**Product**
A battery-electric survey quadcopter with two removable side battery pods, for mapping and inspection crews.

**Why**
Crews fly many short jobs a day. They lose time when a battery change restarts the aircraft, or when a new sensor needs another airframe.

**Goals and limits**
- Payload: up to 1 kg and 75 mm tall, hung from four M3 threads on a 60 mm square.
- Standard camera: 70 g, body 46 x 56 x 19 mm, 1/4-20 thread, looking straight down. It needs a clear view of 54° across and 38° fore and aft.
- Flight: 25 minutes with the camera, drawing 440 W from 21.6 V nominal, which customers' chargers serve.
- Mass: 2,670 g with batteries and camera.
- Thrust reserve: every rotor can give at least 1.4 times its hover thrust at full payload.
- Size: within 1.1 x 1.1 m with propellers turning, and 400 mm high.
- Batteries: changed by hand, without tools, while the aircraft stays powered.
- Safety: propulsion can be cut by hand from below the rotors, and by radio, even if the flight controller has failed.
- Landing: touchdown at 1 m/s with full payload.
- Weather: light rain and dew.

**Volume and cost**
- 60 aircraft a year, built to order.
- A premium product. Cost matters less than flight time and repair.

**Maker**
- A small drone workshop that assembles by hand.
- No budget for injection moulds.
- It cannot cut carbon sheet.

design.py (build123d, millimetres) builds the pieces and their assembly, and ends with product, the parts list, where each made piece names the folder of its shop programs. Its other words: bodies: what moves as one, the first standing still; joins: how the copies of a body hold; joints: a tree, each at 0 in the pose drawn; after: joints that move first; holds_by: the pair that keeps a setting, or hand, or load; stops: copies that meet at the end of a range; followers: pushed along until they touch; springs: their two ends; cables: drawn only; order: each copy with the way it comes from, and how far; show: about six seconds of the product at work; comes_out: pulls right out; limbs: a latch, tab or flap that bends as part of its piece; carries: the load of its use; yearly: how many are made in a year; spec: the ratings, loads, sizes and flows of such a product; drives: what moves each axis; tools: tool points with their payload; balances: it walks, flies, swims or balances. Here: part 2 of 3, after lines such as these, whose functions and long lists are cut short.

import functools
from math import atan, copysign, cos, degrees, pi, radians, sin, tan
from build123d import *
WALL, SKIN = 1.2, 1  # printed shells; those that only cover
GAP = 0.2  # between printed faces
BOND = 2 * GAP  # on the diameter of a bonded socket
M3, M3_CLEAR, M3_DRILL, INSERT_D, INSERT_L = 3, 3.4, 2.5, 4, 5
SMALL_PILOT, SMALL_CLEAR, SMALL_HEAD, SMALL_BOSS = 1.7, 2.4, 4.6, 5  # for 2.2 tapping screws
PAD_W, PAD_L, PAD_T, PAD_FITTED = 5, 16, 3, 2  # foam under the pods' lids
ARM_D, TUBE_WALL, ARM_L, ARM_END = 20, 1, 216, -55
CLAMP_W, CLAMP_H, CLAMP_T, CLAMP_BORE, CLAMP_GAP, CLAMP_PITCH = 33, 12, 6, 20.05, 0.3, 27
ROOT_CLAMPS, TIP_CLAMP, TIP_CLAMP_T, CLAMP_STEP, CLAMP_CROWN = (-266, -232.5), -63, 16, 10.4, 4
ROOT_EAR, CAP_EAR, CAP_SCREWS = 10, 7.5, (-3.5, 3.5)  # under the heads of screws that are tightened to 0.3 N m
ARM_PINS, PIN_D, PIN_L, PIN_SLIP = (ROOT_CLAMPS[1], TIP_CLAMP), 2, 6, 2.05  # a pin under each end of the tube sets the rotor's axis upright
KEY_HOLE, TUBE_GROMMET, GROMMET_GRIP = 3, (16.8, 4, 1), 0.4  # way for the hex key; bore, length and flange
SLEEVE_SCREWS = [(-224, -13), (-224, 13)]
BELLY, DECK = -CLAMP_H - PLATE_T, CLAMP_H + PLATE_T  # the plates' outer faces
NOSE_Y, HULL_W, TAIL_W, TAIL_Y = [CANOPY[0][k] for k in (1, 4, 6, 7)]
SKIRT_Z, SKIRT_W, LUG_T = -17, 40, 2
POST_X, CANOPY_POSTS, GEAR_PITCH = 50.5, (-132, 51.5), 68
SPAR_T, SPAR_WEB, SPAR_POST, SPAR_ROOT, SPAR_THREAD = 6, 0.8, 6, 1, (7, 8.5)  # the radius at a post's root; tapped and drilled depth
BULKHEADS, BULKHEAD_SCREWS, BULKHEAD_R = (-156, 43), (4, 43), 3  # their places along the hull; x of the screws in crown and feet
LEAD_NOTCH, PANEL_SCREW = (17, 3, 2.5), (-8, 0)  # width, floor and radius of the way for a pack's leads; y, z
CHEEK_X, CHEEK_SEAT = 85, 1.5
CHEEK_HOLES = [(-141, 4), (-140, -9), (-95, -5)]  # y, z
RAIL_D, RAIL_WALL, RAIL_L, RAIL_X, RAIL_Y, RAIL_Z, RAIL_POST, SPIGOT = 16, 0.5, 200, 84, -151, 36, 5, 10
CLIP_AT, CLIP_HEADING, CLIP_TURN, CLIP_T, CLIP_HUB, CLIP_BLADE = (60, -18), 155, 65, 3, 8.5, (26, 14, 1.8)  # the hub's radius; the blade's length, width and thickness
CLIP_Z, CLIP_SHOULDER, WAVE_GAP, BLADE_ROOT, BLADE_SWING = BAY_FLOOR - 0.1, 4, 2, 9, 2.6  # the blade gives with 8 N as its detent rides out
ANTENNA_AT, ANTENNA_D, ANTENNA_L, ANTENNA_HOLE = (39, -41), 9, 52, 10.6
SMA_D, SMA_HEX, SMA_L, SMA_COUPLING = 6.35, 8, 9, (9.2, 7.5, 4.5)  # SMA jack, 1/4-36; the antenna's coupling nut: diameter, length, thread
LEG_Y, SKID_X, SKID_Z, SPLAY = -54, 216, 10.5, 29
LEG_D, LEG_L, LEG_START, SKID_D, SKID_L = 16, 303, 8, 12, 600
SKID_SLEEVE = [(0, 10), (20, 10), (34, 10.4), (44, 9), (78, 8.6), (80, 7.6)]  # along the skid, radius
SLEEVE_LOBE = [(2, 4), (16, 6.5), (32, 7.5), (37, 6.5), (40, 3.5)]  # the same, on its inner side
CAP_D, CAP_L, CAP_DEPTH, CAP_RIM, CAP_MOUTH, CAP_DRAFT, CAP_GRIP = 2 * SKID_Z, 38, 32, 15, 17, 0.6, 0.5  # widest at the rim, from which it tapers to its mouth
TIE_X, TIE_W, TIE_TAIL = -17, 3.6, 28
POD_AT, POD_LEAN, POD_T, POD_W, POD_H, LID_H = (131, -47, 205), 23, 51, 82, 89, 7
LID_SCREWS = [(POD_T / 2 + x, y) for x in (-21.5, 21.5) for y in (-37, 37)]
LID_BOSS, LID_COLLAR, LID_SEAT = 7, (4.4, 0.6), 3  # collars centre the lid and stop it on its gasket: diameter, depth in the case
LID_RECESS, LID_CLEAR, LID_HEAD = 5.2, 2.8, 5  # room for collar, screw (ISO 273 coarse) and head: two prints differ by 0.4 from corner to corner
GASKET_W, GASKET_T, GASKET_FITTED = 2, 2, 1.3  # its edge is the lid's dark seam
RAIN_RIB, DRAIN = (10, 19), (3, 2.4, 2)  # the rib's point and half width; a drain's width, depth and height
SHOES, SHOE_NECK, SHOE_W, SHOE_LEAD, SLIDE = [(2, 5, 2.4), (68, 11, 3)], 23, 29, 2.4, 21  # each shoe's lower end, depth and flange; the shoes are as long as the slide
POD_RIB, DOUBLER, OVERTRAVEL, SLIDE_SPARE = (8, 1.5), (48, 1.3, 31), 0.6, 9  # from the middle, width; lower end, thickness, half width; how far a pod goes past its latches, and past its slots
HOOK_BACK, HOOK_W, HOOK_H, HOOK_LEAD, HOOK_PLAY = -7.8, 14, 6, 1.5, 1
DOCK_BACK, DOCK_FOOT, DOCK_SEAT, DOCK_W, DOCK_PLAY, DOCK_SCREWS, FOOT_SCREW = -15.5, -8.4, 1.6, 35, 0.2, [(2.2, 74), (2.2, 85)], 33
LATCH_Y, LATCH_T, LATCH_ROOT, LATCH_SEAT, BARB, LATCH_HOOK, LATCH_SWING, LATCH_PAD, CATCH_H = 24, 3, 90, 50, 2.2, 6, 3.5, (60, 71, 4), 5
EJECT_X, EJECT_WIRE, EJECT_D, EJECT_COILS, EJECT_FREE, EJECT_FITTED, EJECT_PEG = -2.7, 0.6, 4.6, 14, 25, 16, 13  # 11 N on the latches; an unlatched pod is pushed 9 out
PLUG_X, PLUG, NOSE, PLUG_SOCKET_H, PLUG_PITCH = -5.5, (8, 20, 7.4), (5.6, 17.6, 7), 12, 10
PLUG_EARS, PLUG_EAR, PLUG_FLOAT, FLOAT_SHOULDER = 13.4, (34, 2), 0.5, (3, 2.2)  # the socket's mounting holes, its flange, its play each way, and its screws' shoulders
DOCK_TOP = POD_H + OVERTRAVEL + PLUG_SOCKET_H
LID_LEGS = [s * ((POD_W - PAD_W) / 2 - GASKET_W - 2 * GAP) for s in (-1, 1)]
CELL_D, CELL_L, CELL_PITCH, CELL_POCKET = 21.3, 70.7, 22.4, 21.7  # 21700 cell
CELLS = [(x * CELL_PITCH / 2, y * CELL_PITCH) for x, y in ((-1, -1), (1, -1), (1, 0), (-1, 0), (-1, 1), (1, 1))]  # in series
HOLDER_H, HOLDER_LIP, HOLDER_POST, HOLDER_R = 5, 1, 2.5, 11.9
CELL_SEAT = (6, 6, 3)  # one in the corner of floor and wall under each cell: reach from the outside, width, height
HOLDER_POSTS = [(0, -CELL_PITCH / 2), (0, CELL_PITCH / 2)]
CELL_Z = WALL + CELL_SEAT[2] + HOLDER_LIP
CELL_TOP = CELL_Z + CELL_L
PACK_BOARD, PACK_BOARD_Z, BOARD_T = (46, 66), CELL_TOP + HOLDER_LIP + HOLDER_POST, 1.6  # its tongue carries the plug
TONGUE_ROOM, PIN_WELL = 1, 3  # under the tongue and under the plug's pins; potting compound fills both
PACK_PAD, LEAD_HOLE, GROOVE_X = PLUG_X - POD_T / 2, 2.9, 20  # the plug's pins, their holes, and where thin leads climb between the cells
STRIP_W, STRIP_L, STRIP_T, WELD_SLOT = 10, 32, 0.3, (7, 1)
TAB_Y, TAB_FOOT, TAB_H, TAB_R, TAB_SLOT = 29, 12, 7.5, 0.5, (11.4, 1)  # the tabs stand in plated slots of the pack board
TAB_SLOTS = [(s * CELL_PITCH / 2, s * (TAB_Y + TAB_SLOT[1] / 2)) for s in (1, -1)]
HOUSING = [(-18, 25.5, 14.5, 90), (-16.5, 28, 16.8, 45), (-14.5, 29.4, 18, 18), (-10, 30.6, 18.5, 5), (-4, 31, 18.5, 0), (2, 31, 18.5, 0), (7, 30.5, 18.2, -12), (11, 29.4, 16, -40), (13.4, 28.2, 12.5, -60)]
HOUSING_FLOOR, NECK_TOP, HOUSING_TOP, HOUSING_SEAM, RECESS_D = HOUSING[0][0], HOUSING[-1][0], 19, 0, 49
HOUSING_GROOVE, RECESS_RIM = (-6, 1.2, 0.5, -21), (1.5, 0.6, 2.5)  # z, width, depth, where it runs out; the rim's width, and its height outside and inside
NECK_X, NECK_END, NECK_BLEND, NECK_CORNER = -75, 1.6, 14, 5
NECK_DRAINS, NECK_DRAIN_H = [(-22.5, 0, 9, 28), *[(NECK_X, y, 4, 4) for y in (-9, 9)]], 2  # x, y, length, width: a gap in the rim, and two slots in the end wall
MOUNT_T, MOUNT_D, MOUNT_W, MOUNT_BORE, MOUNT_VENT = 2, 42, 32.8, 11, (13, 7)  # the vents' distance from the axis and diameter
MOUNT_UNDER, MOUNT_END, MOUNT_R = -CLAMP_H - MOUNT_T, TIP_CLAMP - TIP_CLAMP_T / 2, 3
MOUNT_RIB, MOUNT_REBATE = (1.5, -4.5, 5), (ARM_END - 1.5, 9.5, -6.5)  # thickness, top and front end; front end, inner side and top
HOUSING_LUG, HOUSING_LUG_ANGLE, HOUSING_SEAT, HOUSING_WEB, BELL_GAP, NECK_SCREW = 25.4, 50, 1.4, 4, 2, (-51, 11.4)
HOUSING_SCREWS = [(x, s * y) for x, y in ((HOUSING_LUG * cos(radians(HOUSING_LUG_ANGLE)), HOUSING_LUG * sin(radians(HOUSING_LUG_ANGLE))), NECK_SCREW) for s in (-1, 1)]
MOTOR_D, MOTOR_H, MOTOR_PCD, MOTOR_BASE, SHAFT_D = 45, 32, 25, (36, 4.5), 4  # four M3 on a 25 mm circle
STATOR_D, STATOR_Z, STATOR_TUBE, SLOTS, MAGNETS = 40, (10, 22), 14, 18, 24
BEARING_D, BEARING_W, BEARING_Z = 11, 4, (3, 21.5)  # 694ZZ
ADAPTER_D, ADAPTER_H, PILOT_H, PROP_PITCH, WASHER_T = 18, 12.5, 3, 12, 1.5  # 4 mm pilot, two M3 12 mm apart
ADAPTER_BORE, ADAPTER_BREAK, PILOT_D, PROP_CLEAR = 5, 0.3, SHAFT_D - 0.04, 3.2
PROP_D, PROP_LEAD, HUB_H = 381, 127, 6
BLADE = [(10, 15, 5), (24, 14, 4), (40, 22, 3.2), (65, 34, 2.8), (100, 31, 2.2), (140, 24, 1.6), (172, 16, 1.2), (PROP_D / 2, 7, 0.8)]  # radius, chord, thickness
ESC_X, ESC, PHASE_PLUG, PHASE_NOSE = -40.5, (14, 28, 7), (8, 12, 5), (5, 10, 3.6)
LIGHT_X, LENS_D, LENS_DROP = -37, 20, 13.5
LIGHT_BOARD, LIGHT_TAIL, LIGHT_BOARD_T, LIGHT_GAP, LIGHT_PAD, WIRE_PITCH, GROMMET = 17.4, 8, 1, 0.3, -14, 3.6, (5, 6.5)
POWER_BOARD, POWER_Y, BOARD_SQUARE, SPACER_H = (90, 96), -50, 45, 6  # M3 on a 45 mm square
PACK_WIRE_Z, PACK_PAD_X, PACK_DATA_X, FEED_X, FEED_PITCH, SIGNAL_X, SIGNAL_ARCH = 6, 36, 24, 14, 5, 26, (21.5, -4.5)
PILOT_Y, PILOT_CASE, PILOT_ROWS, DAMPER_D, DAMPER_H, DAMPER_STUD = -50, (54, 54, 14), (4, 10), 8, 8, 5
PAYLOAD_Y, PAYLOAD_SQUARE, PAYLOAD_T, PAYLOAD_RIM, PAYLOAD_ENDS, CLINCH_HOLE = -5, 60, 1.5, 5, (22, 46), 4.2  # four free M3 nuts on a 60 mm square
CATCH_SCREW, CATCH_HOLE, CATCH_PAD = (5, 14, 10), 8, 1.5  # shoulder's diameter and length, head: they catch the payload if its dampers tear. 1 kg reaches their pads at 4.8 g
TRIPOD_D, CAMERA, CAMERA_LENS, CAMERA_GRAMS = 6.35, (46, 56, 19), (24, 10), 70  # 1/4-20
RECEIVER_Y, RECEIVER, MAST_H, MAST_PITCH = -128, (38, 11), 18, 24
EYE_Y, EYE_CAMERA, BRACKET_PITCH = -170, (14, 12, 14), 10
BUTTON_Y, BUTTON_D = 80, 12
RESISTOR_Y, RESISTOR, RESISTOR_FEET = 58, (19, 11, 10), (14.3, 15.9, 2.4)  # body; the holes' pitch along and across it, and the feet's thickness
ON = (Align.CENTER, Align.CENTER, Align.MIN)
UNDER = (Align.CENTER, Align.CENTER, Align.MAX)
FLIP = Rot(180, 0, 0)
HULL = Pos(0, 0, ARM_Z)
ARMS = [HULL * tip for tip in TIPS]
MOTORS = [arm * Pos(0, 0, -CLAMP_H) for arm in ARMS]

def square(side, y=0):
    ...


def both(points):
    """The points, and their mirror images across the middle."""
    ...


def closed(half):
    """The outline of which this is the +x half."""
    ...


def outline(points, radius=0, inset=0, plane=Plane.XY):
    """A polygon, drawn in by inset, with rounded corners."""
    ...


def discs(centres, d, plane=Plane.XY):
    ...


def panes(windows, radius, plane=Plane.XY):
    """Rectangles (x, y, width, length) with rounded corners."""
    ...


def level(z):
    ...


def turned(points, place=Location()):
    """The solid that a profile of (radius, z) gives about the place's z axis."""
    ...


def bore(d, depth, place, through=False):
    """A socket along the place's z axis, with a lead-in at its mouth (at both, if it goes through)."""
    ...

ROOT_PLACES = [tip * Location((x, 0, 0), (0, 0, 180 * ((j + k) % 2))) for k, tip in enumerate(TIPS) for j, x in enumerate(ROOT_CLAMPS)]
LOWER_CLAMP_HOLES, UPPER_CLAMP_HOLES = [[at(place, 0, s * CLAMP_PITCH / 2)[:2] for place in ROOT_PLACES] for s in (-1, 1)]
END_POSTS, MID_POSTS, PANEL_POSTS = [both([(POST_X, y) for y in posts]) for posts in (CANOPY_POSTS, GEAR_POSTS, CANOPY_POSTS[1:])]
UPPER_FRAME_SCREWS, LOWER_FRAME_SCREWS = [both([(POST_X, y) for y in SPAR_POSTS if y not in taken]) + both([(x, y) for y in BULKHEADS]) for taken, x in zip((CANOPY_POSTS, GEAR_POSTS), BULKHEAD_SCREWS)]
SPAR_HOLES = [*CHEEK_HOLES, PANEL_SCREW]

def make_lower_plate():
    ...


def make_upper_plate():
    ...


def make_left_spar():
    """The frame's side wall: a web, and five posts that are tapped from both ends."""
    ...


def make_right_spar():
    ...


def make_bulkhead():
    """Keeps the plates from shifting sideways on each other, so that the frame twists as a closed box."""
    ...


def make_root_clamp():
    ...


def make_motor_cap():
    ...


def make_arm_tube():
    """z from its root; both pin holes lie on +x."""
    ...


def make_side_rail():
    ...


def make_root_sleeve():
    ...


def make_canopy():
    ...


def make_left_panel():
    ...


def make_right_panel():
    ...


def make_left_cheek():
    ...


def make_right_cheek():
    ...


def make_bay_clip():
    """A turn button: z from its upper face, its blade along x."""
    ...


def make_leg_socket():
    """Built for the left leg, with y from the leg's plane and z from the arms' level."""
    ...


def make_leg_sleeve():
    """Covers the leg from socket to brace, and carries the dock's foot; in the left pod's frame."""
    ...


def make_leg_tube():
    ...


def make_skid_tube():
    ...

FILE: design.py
def make_skid_sleeve():
    length = SKID_SLEEVE[-1][0]
    with BuildPart() as p:
        add(turned([(0, 0), (SKID_SLEEVE[0][1] - 0.6, 0), *[(r, z or 0.6) for z, r in SKID_SLEEVE], (0, length)]))
        fillet([e for e in p.edges().filter_by(GeomType.CIRCLE) if 10 < e.center().Z < length - 10], 12)
        add(turned([(0, SLEEVE_LOBE[0][0]), *[(r, z) for z, r in SLEEVE_LOBE], (0, SLEEVE_LOBE[-1][0])], Rot(0, 0, SPLAY) * Pos(-SKID_D / 2 - 1, 0, 0)))
        add(bore(SKID_D + BOND, length, Location(), True), mode=Mode.SUBTRACT)
        add(turned([(0, 8), (SKID_D / 2, 8), (8.6, 11), (8.6, 34), (7.6, 44), (7.3, length - 12), (SKID_D / 2, length - 10), (0, length - 10)]), mode=Mode.SUBTRACT)  # bonded at its ends
    return p.part


def make_skid_cap():
    """Rubber, stretched over the skid; widest at the mould's parting."""
    r = CAP_D / 2
    with BuildPart() as p:
        with BuildSketch(Plane.XZ):
            with BuildLine():
                Polyline((CAP_MOUTH / 2, 0), (0, 0), (0, CAP_L), (r - (CAP_L - CAP_RIM) * tan(radians(CAP_DRAFT)), CAP_L), (r, CAP_RIM))
                TangentArc((r, CAP_RIM), (CAP_MOUTH / 2, 0), tangent=(-tan(radians(CAP_DRAFT)), -1))
            make_face()
        revolve(axis=Axis.Z)
        fillet(p.edges().filter_by(GeomType.CIRCLE).sort_by(Axis.Z)[-1], 9)
        fillet(p.edges().filter_by(GeomType.CIRCLE).sort_by(Axis.Z)[0], 1.5)
        add(bore(SKID_D - CAP_GRIP, CAP_DEPTH, Location()), mode=Mode.SUBTRACT)
    return p.part


# ---------------------------------------------------------------- battery pods

def side_view(points, x):
    """A profile of (y, z), seen from the pod's side."""
    return outline(points, plane=Plane.YZ.offset(x))


def front_view(points):
    """A profile of (x, z), through the pod's middle."""
    return outline(points, plane=Plane.XZ)


def slot_room(low, depth, flange):
    """The T-slot for one shoe, with a funnel at its lower end."""
    w, neck, lip, high = SHOE_W / 2 + DOCK_PLAY, SHOE_NECK / 2 + DOCK_PLAY, flange - depth + DOCK_PLAY, low + SLIDE + OVERTRAVEL
    flare = min(2, -lip - 1)
    with BuildPart() as p:
        extrude(front_view([(-depth - DOCK_PLAY, low - 1), (lip + flare, low - 1), (lip + flare, low), (lip, low + 2 * flare), (lip, high), (-depth - DOCK_PLAY, high)]), w, both=True)
        extrude(side_view(closed([(neck + 1.5, low - 1), (neck + 1.5, low), (neck, low + 3), (neck, high)]), 0), depth, dir=(-1, 0, 0))
    return p.part


def make_left_dock():
    """A ladder of two T-slots, with the socket's pocket, two latches and a hook, in the pod's frame."""
    (low, _, _), (high, depth, _) = SHOES
    face, w, inside, seat, bar = -DOUBLER[1] - DOCK_PLAY, DOCK_W / 2, SHOE_W / 2 + DOCK_PLAY, low + SLIDE + EJECT_FITTED, high - SLIDE - SLIDE_SPARE
    foot_screw, clear = [(LEG_Y - POD_AT[1], FOOT_SCREW)], -SHOES[0][1] - DOCK_PLAY
    with BuildPart() as p:
        extrude(front_view([(DOCK_FOOT, low), (-DOCK_PLAY, low), (-DOCK_PLAY, low + SLIDE), (face - 0.5, low + SLIDE), (face - 0.5, bar + 3), (-depth + 2, bar + 11), (-depth + 2, high - 3), (face - 3, high), (face, high), (face, DOCK_TOP),
                            (DOCK_BACK, DOCK_TOP), (DOCK_BACK, high - 4), (DOCK_BACK + 1.5, bar + 9), (DOCK_FOOT, bar)]), w, both=True)
        # Between the rungs
        windows = ((SHOE_NECK - 2, low + 4, FOOT_SCREW - 4), (2 * inside - 2, bar, high + 1), (PLUG[1] - 2, POD_H + 2, DOCK_TOP - 2))
        extrude(panes([(0, (a + b) / 2, width, b - a) for width, a, b in windows], 1.5, Plane.YZ), DOCK_BACK, mode=Mode.SUBTRACT)
        extrude(panes([(0, (bar + high) / 2, 2 * inside, high - bar)], 0, Plane.YZ), -depth - DOCK_PLAY, mode=Mode.SUBTRACT)
        extrude(panes([(0, (low + bar) / 2 + SLIDE / 2, 2 * inside, bar - low - SLIDE)], 0, Plane.YZ), clear, mode=Mode.SUBTRACT)
        for shoe in SHOES:
            add(slot_room(*shoe), mode=Mode.SUBTRACT)
        # The hook stands on the middle rung. Under it are seat and peg of the ejecting spring, whose end coil is bonded there
        bore_r = EJECT_D / 2 - EJECT_WIRE
        extrude(front_view([(HOOK_BACK, bar), (clear, bar), (clear, seat), (-DOCK_PLAY, seat), (-DOCK_PLAY, bar + HOOK_H), (HOOK_BACK, bar + HOOK_H)]), HOOK_W / 2, both=True)
        chamfer([face for face in p.faces().filter_by(Axis.Z) if abs(face.center().Z - bar - HOOK_H) < 0.01][0].edges(), HOOK_LEAD)
        add(turned([(0, 0), (bore_r - 0.15, 0), (bore_r - 0.15, EJECT_PEG - 1), (1, EJECT_PEG), (0, EJECT_PEG)], Pos(EJECT_X, 0, seat) * FLIP))
        # Latches
        arm, barb, hook = LATCH_Y - LATCH_T, LATCH_Y + BARB, BARB * tan(radians(LATCH_HOOK))
        pad_low, pad_high, pad = LATCH_PAD
        for s in (-1, 1):
            latch = [(w - 1, DOCK_TOP - 3), (w - 1, LATCH_ROOT + 1.5), (arm - 1.5, LATCH_ROOT + 1.5), (arm, LATCH_ROOT), (arm, LATCH_SEAT - 9), (arm + 1.2, LATCH_SEAT - 9), (barb, LATCH_SEAT - 1), (barb, LATCH_SEAT + hook), (LATCH_Y, LATCH_SEAT),
                     (LATCH_Y, pad_low), (LATCH_Y + pad, pad_low), (LATCH_Y + pad, pad_high - 2), (LATCH_Y, pad_high), (LATCH_Y, DOCK_TOP - 5)]
            extrude(side_view([(s * y, z) for y, z in latch], -depth), depth + face, dir=(1, 0, 0))
        # The socket floats in its pocket, and comes out with its leads
        extrude(panes([(PLUG_X + PLUG[0] / 2, 0, 2 * (PLUG[0] + PLUG_FLOAT), PLUG[1] + 2 * PLUG_FLOAT)], 0, level(POD_H)), DOCK_TOP - POD_H, mode=Mode.SUBTRACT)
        extrude(discs([(PLUG_X, s * PLUG_EARS) for s in (-1, 1)], SMALL_PILOT, level(DOCK_TOP)), -7.5, mode=Mode.SUBTRACT)
        extrude(discs(DOCK_SCREWS, M3_CLEAR, Plane.YZ.offset(DOCK_BACK)), DOCK_SEAT, mode=Mode.SUBTRACT)
        extrude(discs(DOCK_SCREWS, 6, Plane.YZ.offset(DOCK_BACK + DOCK_SEAT)), -DOCK_BACK, mode=Mode.SUBTRACT)
        extrude(discs(foot_screw, SMALL_CLEAR, Plane.YZ.offset(DOCK_FOOT)), WALL, mode=Mode.SUBTRACT)
        extrude(discs(foot_screw, SMALL_HEAD, Plane.YZ.offset(DOCK_FOOT + WALL)), -DOCK_FOOT, mode=Mode.SUBTRACT)
    return p.part


def make_right_dock():
    return mirror(make_left_dock(), Plane.XZ)


def pod_plan(inset, z):
    return panes([(POD_T / 2, 0, POD_T - 2 * inset, POD_W - 2 * inset)], max(2 - inset, 0.5), level(z))


def pod_shoe(low, depth, flange):
    """A T whose upper end is tapered every way, to find its slot."""
    high, w, neck, lip = low + SLIDE, SHOE_W / 2, SHOE_NECK / 2, flange - depth
    with BuildPart() as p:
        extrude(side_view(closed([(w, low), (w, high - 2 * SHOE_LEAD), (w - SHOE_LEAD, high)]), -depth), flange, dir=(1, 0, 0))
        extrude(front_view([(lip, high - SHOE_LEAD), (lip, high), (lip - SHOE_LEAD / 2, high)]), w, both=True, mode=Mode.SUBTRACT)
        extrude(side_view(closed([(neck, low), (neck, high)] if high == POD_H else [(neck, low), (neck, high - 2 * SHOE_LEAD), (neck - SHOE_LEAD, high)]), 0), depth, dir=(-1, 0, 0))
    return p.part


def plug_room():
    """The pocket in a pod's upper shoe that takes the pack board's tongue, with the plug on it and its pins below."""
    back = PLUG_X - PLUG[0] / 2 - GAP
    with BuildPart() as p:
        extrude(panes([((back + WALL) / 2, 0, WALL - back, PLUG[1] + BOND)], 0, level(POD_H)), PACK_BOARD_Z - TONGUE_ROOM - POD_H)
        extrude(panes([(PLUG_X, 0, PLUG[0] - 1, 2 * POD_RIB[0])], 1, level(PACK_BOARD_Z)), -PIN_WELL)
    return p.part


def make_pod_case():
    (low, rib_depth, _), (high, depth, _) = SHOES
    (rib_y, rib), (doubler_z, doubler, half) = POD_RIB, DOUBLER
    catch, hook = LATCH_Y + DOCK_PLAY, lambda y: LATCH_SEAT + (y - LATCH_Y) * tan(radians(LATCH_HOOK))
    clear = low + 2 * SLIDE + SLIDE_SPARE + 1  # of the lower slot, when the pod hangs on the hook
    with BuildPart() as p:
        extrude(pod_plan(0, 0), POD_H)
        fillet(p.edges().group_by(Axis.Z)[0], 1)
        extrude(pod_plan(WALL, WALL), POD_H, mode=Mode.SUBTRACT)
        # The lid's screws end in blind holes
        extrude(panes([(x, y, LID_BOSS, LID_BOSS) for x, y in LID_SCREWS], 1.5, level(POD_H)), -8.5)
        extrude(discs(LID_SCREWS, SMALL_PILOT, level(POD_H)), -7.5, mode=Mode.SUBTRACT)
        extrude(discs(LID_SCREWS, LID_RECESS, level(POD_H)), -LID_COLLAR[1], mode=Mode.SUBTRACT)
        # The cell block stands on six seats, which lead its weight straight into the long walls, and ribs centre both its holders
        (reach, width, height), guide = CELL_SEAT, (POD_T - CELL_PITCH) / 2 - HOLDER_R - GAP
        seat = [(WALL, WALL), (reach, WALL), (reach, WALL + height), (guide, WALL + height), (guide, CELL_Z + HOLDER_H), (WALL, CELL_Z + HOLDER_H + 3)]
        upper = [(WALL, CELL_TOP - HOLDER_H - 1), (guide, CELL_TOP - HOLDER_H), (guide, CELL_TOP), (WALL, CELL_TOP + 2)]
        for x, y in CELLS:
            for profile in (seat, upper):
                extrude(Pos(0, y) * front_view([(POD_T - u if x > 0 else u, z) for u, z in profile]), width / 2, both=True)
        # Two drains in the lowest edge let out what condenses
        extrude(panes([(0, s * CELL_PITCH / 2, 2 * DRAIN[1], DRAIN[0]) for s in (-1, 1)], 0), DRAIN[2], mode=Mode.SUBTRACT)
        # Shoes, ribs, and a doubler that spreads the catches' load
        for shoe in SHOES:
            add(pod_shoe(*shoe))
        for s in (-1, 1):
            extrude(panes([(-rib_depth / 2, s * (rib_y + rib / 2), rib_depth, rib)], 0, level(low)), high - low)
            extrude(side_view([(s * y, z) for y, z in ((rib_y, clear), (DOCK_W / 2 + 1, clear), (LATCH_Y - 1, doubler_z), (half, doubler_z), (half, LATCH_PAD[0]), (DOCK_W / 2, POD_H), (rib_y, POD_H))], 0), doubler, dir=(-1, 0, 0))
            # Catch, with a gusset beside the latch's pad
            top = LATCH_SEAT + CATCH_H
            extrude(side_view([(s * y, z) for y, z in ((catch, hook(catch)), (half, hook(half)), (half, top), (catch + 1.2, top), (catch, top - 2.5))], 0), depth - 3, dir=(-1, 0, 0))
            extrude(Pos(0, s * (half - 1)) * front_view([(0, top), (3 - depth, top), (-doubler, LATCH_PAD[0]), (0, LATCH_PAD[0])]), 1, both=True)
        extrude(panes([(0, low + SLIDE / 2 - 0.5, 2 * rib_y, SLIDE - 5)], 1, Plane.YZ), -rib_depth, mode=Mode.SUBTRACT)
        extrude(panes([((HOOK_BACK - HOOK_PLAY) / 2, 0, HOOK_PLAY - HOOK_BACK, HOOK_W + 2 * HOOK_PLAY)], 0, level(high)), HOOK_H + OVERTRAVEL, mode=Mode.SUBTRACT)
        add(plug_room(), mode=Mode.SUBTRACT)
    return p.part


def make_plug_seal():
    """Soft potting compound fills the plug's pocket to the rim, and so beds the tongue at whatever height the cell block puts it."""
    with BuildPart() as p:
        add(plug_room())
        extrude(panes([(PLUG_X - PLUG[0] / 2 + POD_T / 2, 0, POD_T, PLUG[1])], 0, level(PACK_BOARD_Z)), BOARD_T, mode=Mode.SUBTRACT)
        add(Pos(PLUG_X, 0, PACK_BOARD_Z + BOARD_T) * make_pack_plug(), mode=Mode.SUBTRACT)
    return p.part


def make_pod_lid():
    """z from the case's rim."""
    block, (collar, sunk), (point, half) = CELL_TOP + HOLDER_LIP + PAD_FITTED - POD_H, LID_COLLAR, RAIN_RIB
    with BuildPart() as p:
        extrude(pod_plan(0, GASKET_FITTED), LID_H - GASKET_FITTED)
        chamfer(p.edges().group_by(Axis.Z)[-1], 1.2)
        # A flange backs the gasket
        extrude(pod_plan(GASKET_W + GAP, 0), LID_H - WALL, mode=Mode.SUBTRACT)
        extrude(pod_plan(WALL, GASKET_FITTED + WALL), LID_H - GASKET_FITTED - 2 * WALL, mode=Mode.SUBTRACT)
        extrude(panes([(x, y, LID_BOSS, LID_BOSS) for x, y in LID_SCREWS], 1.5, level(GASKET_FITTED)), LID_H - WALL - GASKET_FITTED)
        extrude(discs(LID_SCREWS, collar, level(-sunk)), sunk + GASKET_FITTED)
        extrude(discs(LID_SCREWS, LID_HEAD, level(LID_SEAT)), LID_H, mode=Mode.SUBTRACT)
        extrude(discs(LID_SCREWS, LID_CLEAR, level(-sunk)), sunk + LID_SEAT, mode=Mode.SUBTRACT)
        # The lid falls toward the plug, and a rib leads its rain past on both sides
        extrude(outline([(point, 0), (2 * WALL, half), (WALL, half), (point - WALL, 0), (WALL, -half), (2 * WALL, -half)], plane=level(LID_H)), WALL, dir=(0, 0, 1))
        # Two legs hold the cell block down, through foam pads
        extrude(panes([(POD_T / 2, y, PAD_L, PAD_W) for y in LID_LEGS], 0, level(block)), LID_H - WALL - block)
        extrude(panes([(POD_T / 2, y - copysign(WALL, y), PAD_L - 2 * WALL, PAD_W) for y in LID_LEGS], 0, level(block + 2)), LID_H - WALL - block - 2, mode=Mode.SUBTRACT)
    return p.part


def make_lid_gasket():
    """Closed-cell foam at its free size; it runs over the plug's seal, and round each screw."""
    with BuildPart() as p:
        with BuildSketch():
            add(pod_plan(GAP, 0))
            with BuildSketch(mode=Mode.SUBTRACT) as opening:
                add(pod_plan(GAP + GASKET_W, 0))
                add(panes([(x, y, LID_BOSS + 2, LID_BOSS + 2) for x, y in LID_SCREWS], 0), mode=Mode.SUBTRACT)
                fillet(opening.vertices(), 1)
            add(discs(LID_SCREWS, LID_COLLAR[0] + GAP), mode=Mode.SUBTRACT)
        extrude(amount=GASKET_T)
    return p.part


def make_cell_holder():
    """z from the cells' ends. The lower one stands with its lip on the case's seats; the upper one's posts carry the pack board."""
    with BuildPart() as p:
        with BuildSketch(level(HOLDER_LIP)):
            with Locations(*CELLS):
                Circle(HOLDER_R)
            Rectangle(PAD_L, POD_W - 2 * (WALL + GAP))
        extrude(amount=-HOLDER_H)
        extrude(discs(CELLS, CELL_POCKET), -HOLDER_H, mode=Mode.SUBTRACT)
        with BuildSketch():
            with GridLocations(0, CELL_PITCH, 1, 3):
                Rectangle(CELL_PITCH + 16, STRIP_W + 1)
            with GridLocations(CELL_PITCH, 0, 2, 1):
                Rectangle(STRIP_W + 1, 2 * CELL_PITCH + 21)
        extrude(amount=HOLDER_LIP, mode=Mode.SUBTRACT)
        extrude(discs(HOLDER_POSTS, SMALL_BOSS, level(HOLDER_LIP)), HOLDER_POST)
        extrude(discs(HOLDER_POSTS, SMALL_PILOT, level(HOLDER_LIP + HOLDER_POST)), -HOLDER_H - HOLDER_POST, mode=Mode.SUBTRACT)
    return p.part


def make_cell_strip():
    with BuildPart() as p:
        with BuildSketch():
            RectangleRounded(STRIP_L, STRIP_W, 2)
            with GridLocations(CELL_PITCH, 0, 2, 1):
                SlotOverall(*WELD_SLOT, mode=Mode.SUBTRACT)
        extrude(amount=STRIP_T)
    return p.part


def make_cell_tab():
    """The foot lies on a cell; the upright, whose inner face is x = 0, is soldered in a slot of the pack board."""
    with BuildPart() as p:
        with BuildSketch(Plane.XZ) as s:
            Polygon((-TAB_FOOT, 0), (STRIP_T, 0), (STRIP_T, TAB_H), (0, TAB_H), (0, STRIP_T), (-TAB_FOOT, STRIP_T), align=None)
            fillet(s.vertices().sort_by_distance((STRIP_T, 0))[0], TAB_R + STRIP_T)
            fillet(s.vertices().sort_by_distance((0, STRIP_T))[0], TAB_R)
        extrude(amount=STRIP_W / 2, both=True)
        with BuildSketch():
            with Locations((CELL_PITCH - TAB_Y, 0)):
                SlotOverall(*WELD_SLOT)
        extrude(amount=STRIP_T, mode=Mode.SUBTRACT)
    return p.part


def make_pack_board():
    edge, tongue = PACK_BOARD[0] / 2, PLUG[0] / 2 - PACK_PAD
    with BuildPart() as p:
        with BuildSketch() as s:
            RectangleRounded(*PACK_BOARD, 2)
            Rectangle(tongue, PLUG[1], align=(Align.MAX, Align.CENTER))
            fillet([v for v in s.vertices() if v.X < 0.01 - edge and abs(v.Y) < PLUG[1]], 1)
            add(discs(HOLDER_POSTS, 2.5), mode=Mode.SUBTRACT)
            add(discs([(PACK_PAD, k * PLUG_PITCH / 2) for k in (-1, 1)], LEAD_HOLE), mode=Mode.SUBTRACT)
            with Locations(*TAB_SLOTS):
                SlotOverall(*TAB_SLOT, mode=Mode.SUBTRACT)
        extrude(amount=BOARD_T)
    return p.part


def make_power_board():
    with BuildPart() as p:
        extrude(panes([(0, 0, *POWER_BOARD)], 2), BOARD_T)
        extrude(discs(square(BOARD_SQUARE), 3.2), BOARD_T, mode=Mode.SUBTRACT)
        extrude(discs(both([(PACK_PAD_X, POD_AT[1] - POWER_Y + s * PLUG_PITCH / 2) for s in (-1, 1)]), LEAD_HOLE), BOARD_T, mode=Mode.SUBTRACT)
    return p.part

def make_light_board():
    """Taped under the motor plate, with its tail under the grommet."""
    with BuildPart() as p:
        with BuildSketch() as s:
            Circle(LIGHT_BOARD / 2)
            with Locations((LIGHT_PAD / 2, 0)):
                RectangleRounded(5 - LIGHT_PAD, LIGHT_TAIL, 1)
            fillet([v for v in s.vertices() if abs(Vector(v).length - LIGHT_BOARD / 2) < 0.01 and v.X < 0], 1)
        extrude(amount=LIGHT_BOARD_T)
    return p.part


# ---------------------------------------------------------------- rotor drives

MOUNT_HOLES = {M3_CLEAR: square(MOTOR_PCD * cos(radians(45))), SMALL_CLEAR: HOUSING_SCREWS, GROMMET[1]: [(LIGHT_X + LIGHT_PAD, 0)], MOUNT_BORE: [(0, 0)],
               MOUNT_VENT[1]: [(MOUNT_VENT[0], 0), (0, MOUNT_VENT[0]), (0, -MOUNT_VENT[0])]}
SADDLE_SCREWS = [(TIP_CLAMP + x, s * CLAMP_PITCH / 2) for x in CAP_SCREWS for s in (-1, 1)]


def mount_plan(inset=0, end=MOUNT_END, lugs=False):
    """Round under the motor, with a neck that runs back to end."""
    with BuildSketch() as s:
        Circle(MOUNT_D / 2 - inset)
        Rectangle(-end, MOUNT_W - 2 * inset, align=(Align.MAX, Align.CENTER))
        if lugs:
            for x, y in HOUSING_SCREWS[:2]:
                SlotCenterPoint((x / 2, y / 2), (x, y), SMALL_BOSS)
        fillet([v for v in s.vertices() if abs(Vector(v).length - MOUNT_D / 2 + inset) < 0.01 and abs(v.Y) > 0.01], MOUNT_R + 0.5 + inset)
        if inset:
            fillet(s.vertices().group_by(Axis.X)[0], MOUNT_R)
    return s.sketch


def make_motor_plate():
    """One channel from the tube's saddle to the motor; z from the tube's axis."""
    (rib, rib_top, rib_end), (rebate_end, rebate_y, rebate_top) = MOUNT_RIB, MOUNT_REBATE
    with BuildPart() as p:
        extrude(level(MOUNT_UNDER) * mount_plan(lugs=True), -MOUNT_UNDER - CLAMP_GAP / 2)
        extrude(panes([(ARM_END + MOUNT_D, 0, 2 * MOUNT_D, 2 * MOUNT_D)], 0, level(rib_top)), -rib_top, mode=Mode.SUBTRACT)
        extrude(level(-CLAMP_H) * mount_plan(rib, ARM_END), CLAMP_H, mode=Mode.SUBTRACT)
        # Open in front, so that the motor slides out of its plug
        extrude(panes([(rib_end + MOUNT_D / 2, 0, MOUNT_D, 2 * MOUNT_D)], 0, level(-CLAMP_H)), CLAMP_H, mode=Mode.SUBTRACT)
        extrude(discs([(0, 0)], CLAMP_BORE, Plane.YZ.offset(MOUNT_END)), -MOUNT_END / 2, mode=Mode.SUBTRACT)
        extrude(panes([(rebate_end - TIP_CLAMP_T, s * (rebate_y + CLAMP_H / 2), 2 * TIP_CLAMP_T, CLAMP_H) for s in (-1, 1)], MOUNT_R, level(rebate_top)), -CLAMP_H, mode=Mode.SUBTRACT)
        for d, centres in {**MOUNT_HOLES, M3: SADDLE_SCREWS, PIN_D: [(TIP_CLAMP, 0)]}.items():
            extrude(discs(centres, d), MOUNT_UNDER, mode=Mode.SUBTRACT)
    return p.part


def housing_plan(row, inset):
    """A level section: the round part blends into the neck."""
    z, radius, w, lean = row
    sideways = inset * cos(radians(lean))
    with BuildSketch(level(z + inset * sin(radians(lean)))) as s:
        Circle(radius - sideways)
        Rectangle(-NECK_X - NECK_END * bool(inset), 2 * (w - sideways), align=(Align.MAX, Align.CENTER))
        fillet([v for v in s.vertices() if -radius < v.X < 0], NECK_BLEND + sideways)
        fillet(s.vertices().group_by(Axis.X)[0], NECK_CORNER - inset)
    return s.sketch


@functools.cache
def housing_body(inset):
    with BuildPart() as p:
        loft([housing_plan(row, inset) for row in HOUSING])
    return p.part


def housing_half(keep):
    with BuildPart() as p:
        add(housing_body(0))
        add(housing_body(SKIN), mode=Mode.SUBTRACT)
        split(bisect_by=level(HOUSING_SEAM), keep=keep)
    return p.part


def make_motor_tray():
    low, end, r, side = HOUSING_FLOOR, Plane.YZ.offset(NECK_X), RECESS_D / 2, HOUSING[4][1]
    (z, width, depth, run_out), (rim, proud, collar) = HOUSING_GROOVE, RECESS_RIM
    with BuildPart() as p:
        add(housing_half(Keep.BOTTOM))
        # A groove runs round the motor, backed by a rib
        rib = turned([(side - depth, z - 2 * width), (side - depth, z + 2 * width), (side - depth - SKIN, z + width / 2), (side - depth - SKIN, z - width / 2)])
        groove = turned([(side - depth, z), (side + depth, z - width), (side + depth, z + width)])
        add(split(rib, Plane.YZ.offset(run_out), mode=Mode.PRIVATE))
        add(split(groove, Plane.YZ.offset(run_out), mode=Mode.PRIVATE), mode=Mode.SUBTRACT)
        # Opening under the motor with its rim, and bosses under the plate
        add(turned([(0, low - proud), (r + rim, low - proud), (r + rim, low + SKIN / 2), (r + SKIN, low + collar), (0, low + collar)]))
        add(bore(RECESS_D, proud - low, Pos(0, 0, low - proud)), mode=Mode.SUBTRACT)
        # Rain runs off the neck's floor at both ends, before it reaches the mouth of the lens
        extrude(panes(NECK_DRAINS, 0, level(low + SKIN)), NECK_DRAIN_H, mode=Mode.SUBTRACT)
        extrude(discs(HOUSING_SCREWS, SMALL_HEAD + 1.6, level(MOUNT_UNDER)), low + SKIN - MOUNT_UNDER - 0.1)
        extrude(discs(HOUSING_SCREWS, SMALL_HEAD, level(MOUNT_UNDER - HOUSING_SEAT)), -5, mode=Mode.SUBTRACT)
        extrude(discs(HOUSING_SCREWS, SMALL_CLEAR, level(MOUNT_UNDER)), -HOUSING_SEAT, mode=Mode.SUBTRACT)
        extrude(discs([(LIGHT_X, 0)], LENS_D + BOND, level(low)), 2, mode=Mode.SUBTRACT)
        extrude(discs([(0, 0)], ARM_D + 2 * GAP, end.offset(-1)), NECK_END + 2, mode=Mode.SUBTRACT)
    return p.part


def make_motor_cowl():
    end, shoulder, mouth = Plane.YZ.offset(NECK_X - 1), HOUSING[-1][1] - 0.2, MOTOR_D / 2 + 1
    with BuildPart() as p:
        add(housing_half(Keep.TOP))
        with BuildSketch(Plane.XZ):  # the crown round the motor
            with BuildLine():
                RadiusArc((shoulder, NECK_TOP), (mouth, HOUSING_TOP), -12)
                Polyline((mouth, HOUSING_TOP), (0, HOUSING_TOP), (0, NECK_TOP), (shoulder, NECK_TOP))
            make_face()
        revolve(axis=Axis.Z)
        add(turned([(0, 0), (shoulder - SKIN, 0), (shoulder - SKIN, NECK_TOP - 0.5), (mouth, HOUSING_TOP - 1.6), (mouth, HOUSING_TOP), (0, HOUSING_TOP)]), mode=Mode.SUBTRACT)
        extrude(discs(HOUSING_SCREWS, SMALL_BOSS, level(-CLAMP_H)), CLAMP_H + HOUSING_WEB)
        for x, y in HOUSING_SCREWS:  # webs from the bosses to the wall
            angle, length = (degrees(atan(y / x)), HOUSING[4][1] - HOUSING_LUG) if x > 0 else (90 * y / abs(y), HOUSING[4][2] - abs(y))
            with BuildSketch(level(HOUSING_SEAM)):
                with Locations(Location((x, y, 0), (0, 0, angle))):
                    Rectangle(length - SKIN / 2, 3, align=(Align.MIN, Align.CENTER))
            extrude(amount=HOUSING_WEB)
        # The front bosses are cut back beside the bell, above their screws' threads
        extrude(discs([(0, 0)], MOTOR_D + 2 * BELL_GAP, level(MOUNT_RIB[1])), HOUSING_WEB - MOUNT_RIB[1], mode=Mode.SUBTRACT)
        extrude(discs(HOUSING_SCREWS, SMALL_PILOT, level(-CLAMP_H)), 6.8, mode=Mode.SUBTRACT)
        extrude(discs([(0, 0)], ARM_D + 2 * GAP, end), NECK_END + 2, mode=Mode.SUBTRACT)
    return p.part


def make_light_lens():
    """z from the motor plate's underside; the flange is sealed onto the tray's floor, under the light board. The hollow cone spreads the light."""
    flange, r, top, mouth = HOUSING_FLOOR + SKIN - MOUNT_UNDER, LENS_D / 2, -LIGHT_BOARD_T - LIGHT_GAP, LIGHT_BOARD / 2
    with BuildPart() as p:
        Cylinder(r, LENS_DROP, align=UNDER)
        fillet(p.edges().sort_by(Axis.Z)[0], 8)
        Cylinder(r + 1.2, -flange, align=UNDER)
        split(bisect_by=level(top), keep=Keep.BOTTOM)
        add(turned([(0, top), (mouth, top), (mouth, top - 1), (0.5, top - mouth - 0.5), (0, top - mouth - 0.5)]), mode=Mode.SUBTRACT)
    return p.part


PROP_HOLES = both([(PROP_PITCH / 2, 0)])


def make_prop_adapter():
    r, pilot, top, c = ADAPTER_D / 2, PILOT_D / 2, ADAPTER_H + PILOT_H, ADAPTER_BREAK
    with BuildPart() as p:
        add(turned([(0, 0), (r - c, 0), (r, c), (r, ADAPTER_H - c), (r - c, ADAPTER_H), (pilot, ADAPTER_H), (pilot, top - c), (pilot - c, top), (0, top)]))
        add(turned([(0, 0), (SHAFT_D / 2 + c, 0), (SHAFT_D / 2, c), (SHAFT_D / 2, ADAPTER_BORE), (0, ADAPTER_BORE + 0.3 * SHAFT_D)]), mode=Mode.SUBTRACT)
        extrude(discs(PROP_HOLES, PROP_CLEAR), ADAPTER_H, mode=Mode.SUBTRACT)
    return p.part


def make_prop_washer():
    with BuildPart() as p:
        Cylinder(ADAPTER_D / 2, WASHER_T, align=ON)
        extrude(discs(PROP_HOLES, PROP_CLEAR), WASHER_T, mode=Mode.SUBTRACT)
    return p.part


# ---------------------------------------------------------------- bought parts

def blade_section(radius, chord, thick):
    """A cambered section whose leading edge points to +y."""
    pitch = min(degrees(atan(PROP_LEAD / (2 * pi * radius))), 0.5 * (radius - BLADE[0][0]))
    with BuildSketch(Plane.YZ.offset(radius)) as s:
        with BuildLine(Location((0, HUB_H / 2), pitch)):
            nose, tail = (0.4 * chord, 0), (-0.6 * chord, 0)
            camber = 0.04 * chord * (radius > 30)
            Spline(nose, (0.33 * chord, camber / 2 + 0.35 * thick), (0.05 * chord, camber + thick / 2), (-0.35 * chord, 0.6 * camber + 0.3 * thick), tail)
            Spline(tail, (-0.35 * chord, 0.6 * camber - 0.3 * thick), (0.05 * chord, camber - thick / 2), (0.33 * chord, camber / 2 - 0.35 * thick), nose)
        make_face()
    return s.sketch


def make_propeller_ccw():
    with BuildPart() as p:
        blade = loft([blade_section(*row) for row in BLADE])
        add(blade.rotate(Axis.Z, 180))
        extrude(panes([(0, 0, 2 * BLADE[0][0] + 4, 20)], 7), HUB_H)
        extrude(discs(PROP_HOLES, PROP_CLEAR), HUB_H, mode=Mode.SUBTRACT)
        Hole(SHAFT_D / 2)
    return p.part


def make_propeller_cw():
    return mirror(make_propeller_ccw(), Plane.XZ)


def make_motor_base():
    (d, height), tube_r, seat = MOTOR_BASE, STATOR_TUBE / 2, BEARING_D / 2
    low, high = BEARING_Z
    with BuildPart() as p:
        add(turned([(seat, 0), (d / 2, 0), (d / 2, height), (tube_r + 1, height), (tube_r + 1, STATOR_Z[0]), (tube_r, STATOR_Z[0]), (tube_r, high + BEARING_W), (seat, high + BEARING_W),
                    (seat, high), (seat - 0.8, high), (seat - 0.8, low + BEARING_W), (seat, low + BEARING_W)]))
        extrude(discs(square(MOTOR_PCD * cos(radians(45))), M3), height, mode=Mode.SUBTRACT)
        extrude(discs([(13, 0), (0, 13), (0, -13)], 7), height, mode=Mode.SUBTRACT)
    return p.part


def make_motor_stator():
    low, high = STATOR_Z
    with BuildPart() as p:
        with BuildSketch(level(low)):
            Circle(11.5)
            with PolarLocations(0, SLOTS):
                Rectangle(STATOR_D / 2 - 0.5, 2, align=(Align.MIN, Align.CENTER))
            with PolarLocations(STATOR_D / 2 - 0.6, SLOTS):
                Rectangle(1, 5.2)
            Circle(STATOR_TUBE / 2, mode=Mode.SUBTRACT)
        extrude(amount=high - low)
        with PolarLocations(15.3, SLOTS):  # coils
            with Locations((0, 0, (low + high) / 2)):
                Box(6, 4, high - low + 4)
    return p.part


def make_motor_bell():
    r, top, race = MOTOR_D / 2, MOTOR_H - 2, BEARING_Z[1] + BEARING_W
    with BuildPart() as p:
        add(turned([(r - 1, 9), (r, 9), (r, top - 3), (r - 3, top), (10, top), (10, MOTOR_H), (SHAFT_D / 2, MOTOR_H), (SHAFT_D / 2, race), (2.8, race), (2.8, race + 0.5), (10, race + 0.5), (12, top - 2), (r - 3.5, top - 2), (r - 1, top - 4)]))
        with BuildSketch(level(top - 3)):  # six spokes
            Circle(r - 3.6)
            Circle(12.5, mode=Mode.SUBTRACT)
            with PolarLocations(0, 3):
                Rectangle(MOTOR_D, 3.5, mode=Mode.SUBTRACT)
        extrude(amount=4, mode=Mode.SUBTRACT)
        with PolarLocations(r - 1.55, MAGNETS):
            with Locations((0, 0, sum(STATOR_Z) / 2)):
                Box(1.3, 4.2, STATOR_Z[1] - STATOR_Z[0])
        extrude(discs(PROP_HOLES, M3, level(MOTOR_H)), -7, mode=Mode.SUBTRACT)
    return p.part


def make_motor_shaft():
    """With the head that takes the thrust under the lower bearing."""
    r, top = SHAFT_D / 2 - 0.005, MOTOR_H + PILOT_H
    return turned([(0, 1.5), (2.8, 1.5), (2.8, BEARING_Z[0]), (r, BEARING_Z[0]), (r, top - 0.3), (r - 0.3, top), (0, top)])


def ring(inside, outside, height):
    return turned([(inside / 2, 0), (outside / 2, 0), (outside / 2, height), (inside / 2, height)])


def make_bearing_inner():
    return ring(SHAFT_D, 6.2, BEARING_W)


def make_bearing_outer():
    return ring(6.4, BEARING_D, BEARING_W)


def module(size, radius=1.5, holes=()):
    """A cased unit with M3 holes in its underside."""
    with BuildPart() as p:
        extrude(panes([(0, 0, *size[:2])], radius), size[2])
        chamfer(p.edges().group_by(Axis.Z)[-1], 0.6)
        if holes:
            extrude(discs(holes, M3), 5, mode=Mode.SUBTRACT)
    return p.part


def make_speed_controller():
    """With the keyed socket for the motor in its front face."""
    length, width, height = PHASE_NOSE
    with BuildPart() as p:
        add(module(ESC, 1))
        extrude(panes([(0, PHASE_PLUG[2] / 2 + 0.5, width + 0.1, height + 0.1)], 1, Plane.YZ.offset(ESC[0] / 2)), -length - 0.3, mode=Mode.SUBTRACT)
    return p.part


def make_motor_plug():
    """x from the speed controller's face, z from the motor plate."""
    with BuildPart() as p:
        extrude(panes([(0, PHASE_PLUG[2] / 2 + 0.5, *PHASE_PLUG[1:])], 1, Plane.YZ), PHASE_PLUG[0])
        extrude(panes([(0, PHASE_PLUG[2] / 2 + 0.5, *PHASE_NOSE[1:])], 1, Plane.YZ), -PHASE_NOSE[0])
    return p.part


def make_brake_resistor():
    (length, width, height), (along, across, foot) = RESISTOR, RESISTOR_FEET
    holes = [(s * along / 2, s * across / 2) for s in (-1, 1)]
    with BuildPart() as p:
        Box(length, width, height, align=ON)
        chamfer(p.edges().filter_by(Axis.X).group_by(Axis.Z)[-1], 2.5)
        extrude(panes([(x, y / 2, length - along, across / 2 + length - along) for x, y in holes], 0), foot)
        extrude(discs(holes, SMALL_CLEAR), foot, mode=Mode.SUBTRACT)
        extrude(discs([(0, height / 2)], 2, Plane.YZ), length / 2 + 4, both=True)
    return p.part


def make_flight_controller():
    width, length, height = PILOT_CASE
    with BuildPart() as p:
        add(module(PILOT_CASE, 4))
        extrude(panes([(x, y, 10, 10) for x, y in square(BOARD_SQUARE + 2)], 2, level(2)), height, mode=Mode.SUBTRACT)
        extrude(discs(square(BOARD_SQUARE), 3.2), 2, mode=Mode.SUBTRACT)
        for y in (-length / 2, length / 2):  # keyed sockets
            for z in PILOT_ROWS:
                extrude(panes([(x, y, 8, 2) for x in (-10, 0, 10)], 0, level(z)), 1.9, both=True, mode=Mode.SUBTRACT)
    return p.part


def make_receiver():
    with BuildPart() as p:
        Cylinder(RECEIVER[0] / 2, RECEIVER[1], align=ON)
        fillet(p.edges().sort_by(Axis.Z)[-1], 3)
    return p.part


def make_camera():
    """z from its tripod face, looking down."""
    (width, length, height), (d, out) = CAMERA, CAMERA_LENS
    with BuildPart() as p:
        extrude(panes([(0, 0, width, length)], 4), -height)
        add(turned([(0, -height), (d / 2, -height), (d / 2, -height - out), (d / 2 - 2, -height - out), (d / 2 - 3, 2 - height - out), (0, 1 - height - out)]))
        extrude(discs([(0, 0)], TRIPOD_D), -6, mode=Mode.SUBTRACT)
    return p.part


def make_eye_camera():
    with BuildPart() as p:
        Box(*EYE_CAMERA)
        extrude(discs([(0, 0)], 8, Plane.XZ), EYE_CAMERA[1] / 2 + 4.5)
    return p.part


def make_antenna():
    """z from the jack's tip. The coupling nut turns by itself, so the stub may point any way."""
    r, (d, length, threaded) = ANTENNA_D / 2, SMA_COUPLING
    axis = threaded - length - r - 0.3
    with BuildPart() as p:
        with Locations(Location((0, -r - 1, axis), (-90, 0, 0))):
            Cylinder(r, ANTENNA_L + r, align=ON)
        fillet(p.edges().filter_by(GeomType.CIRCLE), 3.5)
        add(turned([(0, 0), (SMA_D / 2, 0), (SMA_D / 2, threaded), (d / 2, threaded), (d / 2, threaded - length), (r - 1, threaded - length), (r - 1, axis), (0, axis)]))
    return p.part


def make_button():
    """z from the panel, outward."""
    r = BUTTON_D / 2
    return turned([(0, -16), (r, -16), (r, 0), (r + 1.5, 0), (r + 1, 1.5), (r - 1.5, 1.5), (r - 1.5, 4), (0, 4)])


def make_antenna_jack():
    """z from the panel's back; the thread points down."""
    with BuildPart() as p:
        add(nut(1, SMA_HEX, 2))
        add(turned([(0, -SMA_L), (SMA_D / 2, -SMA_L), (SMA_D / 2, 0), (2, 0), (2, 6), (0, 6)]))
    return p.part


def make_cable_tie():
    r = LEG_D / 2
    with BuildPart() as p:
        extrude(discs([(0, 0)], LEG_D + 2, Plane.YZ), TIE_W / 2, both=True)
        extrude(panes([(-r - 0.5, -TIE_TAIL / 2, 1, TIE_TAIL)], 0, Plane.YZ), TIE_W / 2 - 0.4, both=True)
        extrude(panes([(-r - 1, -3, 3.6, 4)], 0, Plane.YZ), TIE_W / 2 + 0.6, both=True)
        extrude(discs([(0, 0)], LEG_D, Plane.YZ), TIE_W, both=True, mode=Mode.SUBTRACT)
    return p.part


def make_cell():
    with BuildPart() as p:
        Cylinder(CELL_D / 2, CELL_L, align=ON)
        fillet(p.edges().filter_by(GeomType.CIRCLE), 0.8)
    return p.part


def make_thermistor():
    """Shaped to its cell, whose axis is z."""
    with BuildPart() as p:
        with Locations((-CELL_D / 2, 0, 0)):
            Box(3, 4, 8)
        Cylinder(CELL_D / 2, 8, mode=Mode.SUBTRACT)
    return p.part


def make_pack_plug():
    """z from the board that it is soldered in."""
    with BuildPart() as p:
        Box(*PLUG, align=ON)
        extrude(panes([(0, 0, *NOSE[:2])], 1.5, level(PLUG[2])), NOSE[2])
        chamfer(p.edges().group_by(Axis.Z)[-1], 1)
        extrude(discs([(0, s * PLUG_PITCH / 2) for s in (-1, 1)], LEAD_HOLE - 0.2), -BOARD_T - 1.5)
    return p.part


def make_pack_socket():
    with BuildPart() as p:
        Box(PLUG[0], PLUG[1], PLUG_SOCKET_H, align=ON)
        extrude(panes([(0, 0, PLUG[0], PLUG_EAR[0])], 2, level(PLUG_SOCKET_H)), PLUG_EAR[1])
        extrude(discs([(0, -PLUG_EARS), (0, PLUG_EARS)], FLOAT_SHOULDER[0] + 2 * PLUG_FLOAT, level(PLUG_SOCKET_H)), PLUG_EAR[1], mode=Mode.SUBTRACT)
        extrude(panes([(0, 0, NOSE[0] + 0.1, NOSE[1] + 0.1)], 1.5), NOSE[2] + 0.5, mode=Mode.SUBTRACT)
        extrude(panes([(0, 0, NOSE[0] + 1.3, NOSE[1] + 1.3)], 2.1), 0.6, taper=45, mode=Mode.SUBTRACT)
    return p.part


def make_eject_spring():
    return ring(EJECT_D - 2 * EJECT_WIRE, EJECT_D, EJECT_FITTED)


def make_pad():
    """Foam, at its free size."""
    with BuildPart() as p:
        Box(PAD_W, PAD_L, PAD_T, align=ON)
    return p.part


def make_tube_grommet():
    """z from the tube's end, inward; at its free size."""
    (d, length, flange), r = TUBE_GROMMET, ARM_D / 2 - TUBE_WALL + GROMMET_GRIP / 2
    return turned([(d / 2, -flange), (ARM_D / 2, -flange), (ARM_D / 2, 0), (r, 0), (r, length - 0.3), (r - 0.3, length), (d / 2, length)])


def make_damper():
    r, h, stud = DAMPER_D / 2, DAMPER_H, DAMPER_STUD
    return turned([(0, -stud), (M3 / 2, -stud), (M3 / 2, 0), (r, 0), (r, 1.5), (r - 0.7, h / 2), (r, h - 1.5), (r, h), (M3 / 2, h), (M3 / 2, h + stud), (0, h + stud)])


def screw(d, length, head, socket, tip):
    """head: its profile (radius, z) from the bearing face up."""
    with BuildPart() as p:
        add(turned([(0, -length), (tip[0] / 2, -length), (d / 2, tip[1] - length), (d / 2, 0), *head, (0, head[-1][1])]))
        with BuildSketch(level(head[-1][1])):
            RegularPolygon(socket / 2, 6, major_radius=False)
        extrude(amount=-0.55 * head[-1][1], mode=Mode.SUBTRACT)
    return p.part


def button_screw(length):
    return screw(M3, length, [(2.85, 0), (2.85, 0.25), (2.6, 0.66), (1.3, 1.65)], 2, (2.3, 0.36))


def tapping_screw(d, length):
    return screw(d, length, [(0.95 * d, 0), (0.95 * d, 0.48 * d), (0.63 * d, 0.83 * d)], 0.7 * d, (0.2 * d, 0.8 * d))


def shoulder_screw(d, length, shoulder, height, head):
    """z from the shoulder's lower end."""
    with BuildPart() as p:
        add(turned([(0, -length), (d / 2 - 0.3, -length), (d / 2, 0.3 - length), (d / 2, 0), (shoulder / 2, 0), (shoulder / 2, height), (head / 2, height), (head / 2, height + 1.2), (head / 2 - 0.6, height + 1.8), (0, height + 1.8)]))
        with BuildSketch(level(height + 1.8)):
            RegularPolygon(d / 3, 6, major_radius=False)
        extrude(amount=-1.5, mode=Mode.SUBTRACT)
    return p.part


def nut(d, across, height, collar=0):
    with BuildPart() as p:
        with BuildSketch():
            RegularPolygon(across / 2, 6, major_radius=False)
        extrude(amount=height)
        if collar:
            Cylinder(across / 2 - 0.15, height + collar, align=ON)
        Hole(d / 2)
    return p.part


if __name__ == "__main__":
    root_clamp, cap, arm_tube, sleeve, rail = make_root_clamp(), make_motor_cap(), make_arm_tube(), make_root_sleeve(), make_side_rail()
    motor_plate, tray, cowl, lens, light_board = make_motor_plate(), make_motor_tray(), make_motor_cowl(), make_light_lens(), make_light_board()
    grommet, tube_grommet = ring(GROMMET[0], GROMMET[1] + GROMMET_GRIP, MOUNT_T), make_tube_grommet()
    base, stator, bell, shaft, inner_ring, outer_ring = make_motor_base(), make_motor_stator(), make_motor_bell(), make_motor_shaft(), make_bearing_inner(), make_bearing_outer()
    adapter, washer, ccw, cw, esc, motor_plug = make_prop_adapter(), make_prop_washer(), make_propeller_ccw(), make_propeller_cw(), make_speed_controller(), make_motor_plug()
    socket, leg_sleeve, leg_tube, skid_tube, skid_cap, clip = make_leg_socket(), make_leg_sleeve(), make_leg_tube(), make_skid_tube(), make_skid_cap(), make_bay_clip()
    case, lid, holder, cell, strip, tab = make_pod_case(), make_pod_lid(), make_cell_holder(), make_cell(), make_cell_strip(), make_cell_tab()
    thermistor, pack_board, plug, plug_socket, spring, damper, pad = make_thermistor(), make_pack_board(), make_pack_plug(), make_pack_socket(), make_eject_spring(), make_damper(), make_pad()
    bulkhead, gasket, seal, catch_pad = make_bulkhead(), make_lid_gasket(), make_plug_seal(), ring(CATCH_SCREW[0] - GROMMET_GRIP, CATCH_SCREW[2], CATCH_PAD)
    m3 = {length: button_screw(length) for length in (5, 6, 8, 14, 16, 25)}
    small, short, large, stubby = tapping_screw(2.2, 9.5), tapping_screw(2.2, 6.5), tapping_screw(2.9, 9.5), tapping_screw(2.9, 6.5)
    m2 = {length: screw(2, length, [(1.9, 0), (1.9, 1.8), (1.75, 2)], 1.5, (1.5, 0.24)) for length in (6, 8)}
    m2_nut, m3_nut, pin = nut(2, 4, 1.6), nut(M3, 5.5, 2.4), turned([(0, 0), (0.8, 0), (1, 0.2), (1, PIN_L - 0.2), (0.8, PIN_L), (0, PIN_L)])
    float_screw, clip_screw, catch_screw = shoulder_screw(2.2, 6, *FLOAT_SHOULDER, 5.5), shoulder_screw(M3, 4, CLIP_SHOULDER, CLIP_T + WAVE_GAP, 9), shoulder_screw(M3, 4, *CATCH_SCREW)
    wave, clinch = ring(CLIP_SHOULDER + 0.3, 8, WAVE_GAP), turned([(M3 / 2, -0.9), (CLINCH_HOLE / 2, -0.9), (CLINCH_HOLE / 2, 0), (3.15, 0), (3.15, 1.5), (M3 / 2, 1.5)])
    insert, spacer, locknut = turned([(M3 / 2, 0), (M3 / 2, -INSERT_L), (INSERT_D / 2, -INSERT_L), (INSERT_D / 2, 0)]), ring(3.2, 6, SPACER_H), nut(M3, 5.5, 2.4, 1.6)

    ALONG_X, ALONG_Y = Rot(0, 90, 0), Rot(-90, 0, 0)
    ROOT_HALVES = [HULL * place * half for place in ROOT_PLACES for half in (Location(), FLIP)]
    PROP_Z = MOTOR_H + ADAPTER_H
    STRIPS = [Location((0, y, CELL_Z - STRIP_T)) for y in (-CELL_PITCH, 0, CELL_PITCH)] + [Location((s * CELL_PITCH / 2, -s * CELL_PITCH / 2, CELL_TOP), (0, 0, 90)) for s in (1, -1)]
    hull = lambda x, y, z: HULL * Pos(x, y, z)

    assembly = Compound(children=[
        hull(0, 0, BELLY) * make_lower_plate(),  # Lower plate-1
        hull(0, 0, CLAMP_H) * make_upper_plate(),  # Upper plate-1
        *[place * root_clamp for place in ROOT_HALVES],  # Root clamp
        *[place * Pos(0, CLAMP_PITCH / 2, -ROOT_EAR) * FLIP * m3[16] for place in ROOT_HALVES],  # Root clamp screw
        *[hull(x, y, BELLY) * FLIP * m3[6] for x, y in LOWER_CLAMP_HOLES],  # Plate screw
        *[hull(x, y, DECK) * m3[6] for x, y in UPPER_CLAMP_HOLES],  # Plate screw
        *[arm * Pos(ARM_END - ARM_L, 0, 0) * ALONG_X * arm_tube for arm in ARMS],  # Arm tube
        *[arm * Pos(x, 0, MOUNT_UNDER) * pin for arm in ARMS for x in ARM_PINS],  # Arm pin
        *[arm * end * tube_grommet for arm in ARMS for end in (Pos(ARM_END - ARM_L, 0, 0) * ALONG_X, Pos(ARM_END, 0, 0) * ALONG_X * FLIP)],  # Tube grommet
        *[arm * sleeve for arm in ARMS],  # Root sleeve
        *[arm * Pos(x, y, BELLY) * FLIP * small for arm in ARMS for x, y in SLEEVE_SCREWS],  # Sleeve screw
        HULL * make_left_spar(),  # Left spar-1
        HULL * make_right_spar(),  # Right spar-1
        *[hull(0, y, 0) * bulkhead for y in BULKHEADS],  # Bulkhead
        *[hull(x, y, BELLY) * FLIP * m3[6] for x, y in LOWER_FRAME_SCREWS],  # Frame screw
        *[hull(x, y, DECK) * m3[6] for x, y in UPPER_FRAME_SCREWS],  # Frame screw
        HULL * make_left_panel(),  # Left panel-1
        HULL * make_right_panel(),  # Right panel-1
        *[hull(x, y, BELLY) * FLIP * large for x, y in PANEL_POSTS],  # Panel screw
        *[hull(s * HULL_W, *PANEL_SCREW) * Rot(0, s * 90, 0) * m2[6] for s in (1, -1)],  # Spar screw
        HULL * make_left_cheek(),  # Left cheek-1
        HULL * make_right_cheek(),  # Right cheek-1
        *[hull(s * (HULL_W + CHEEK_SEAT), y, z) * Rot(0, s * 90, 0) * m2[8] for s in (1, -1) for y, z in CHEEK_HOLES],  # Cheek screw
        *[hull(s * (POST_X + SPAR_T / 2 - SPAR_WEB), y, z) * Rot(0, -s * 90, 0) * m2_nut for s in (1, -1) for y, z in SPAR_HOLES],  # Spar nut
        *[hull(s * RAIL_X, RAIL_Y, RAIL_Z) * ALONG_Y * rail for s in (1, -1)],  # Side rail
        HULL * make_canopy(),  # Canopy-1
        *[hull(x, y, CLAMP_H) * insert for x, y in PANEL_POSTS],  # Panel insert
        *[hull(x, y, DECK + LUG_T) * m3[8] for x, y in END_POSTS],  # Canopy screw
        hull(0, BUTTON_Y, BELLY) * FLIP * make_button(),  # Arming button-1
        hull(0, BUTTON_Y, -CLAMP_H) * nut(BUTTON_D, 14, 2),  # Button nut-1

        *[arm * Pos(TIP_CLAMP, 0, 0) * FLIP * cap for arm in ARMS],  # Motor cap
        *[arm * Pos(x, y, CAP_EAR) * m3[14] for arm in ARMS for x, y in SADDLE_SCREWS],  # Cap screw
        *[arm * motor_plate for arm in ARMS],  # Motor plate
        *[arm * Pos(LIGHT_X + LIGHT_PAD, 0, MOUNT_UNDER) * grommet for arm in ARMS],  # Grommet
        *[motor * base for motor in MOTORS],  # Motor base
        *[motor * stator for motor in MOTORS],  # Motor stator
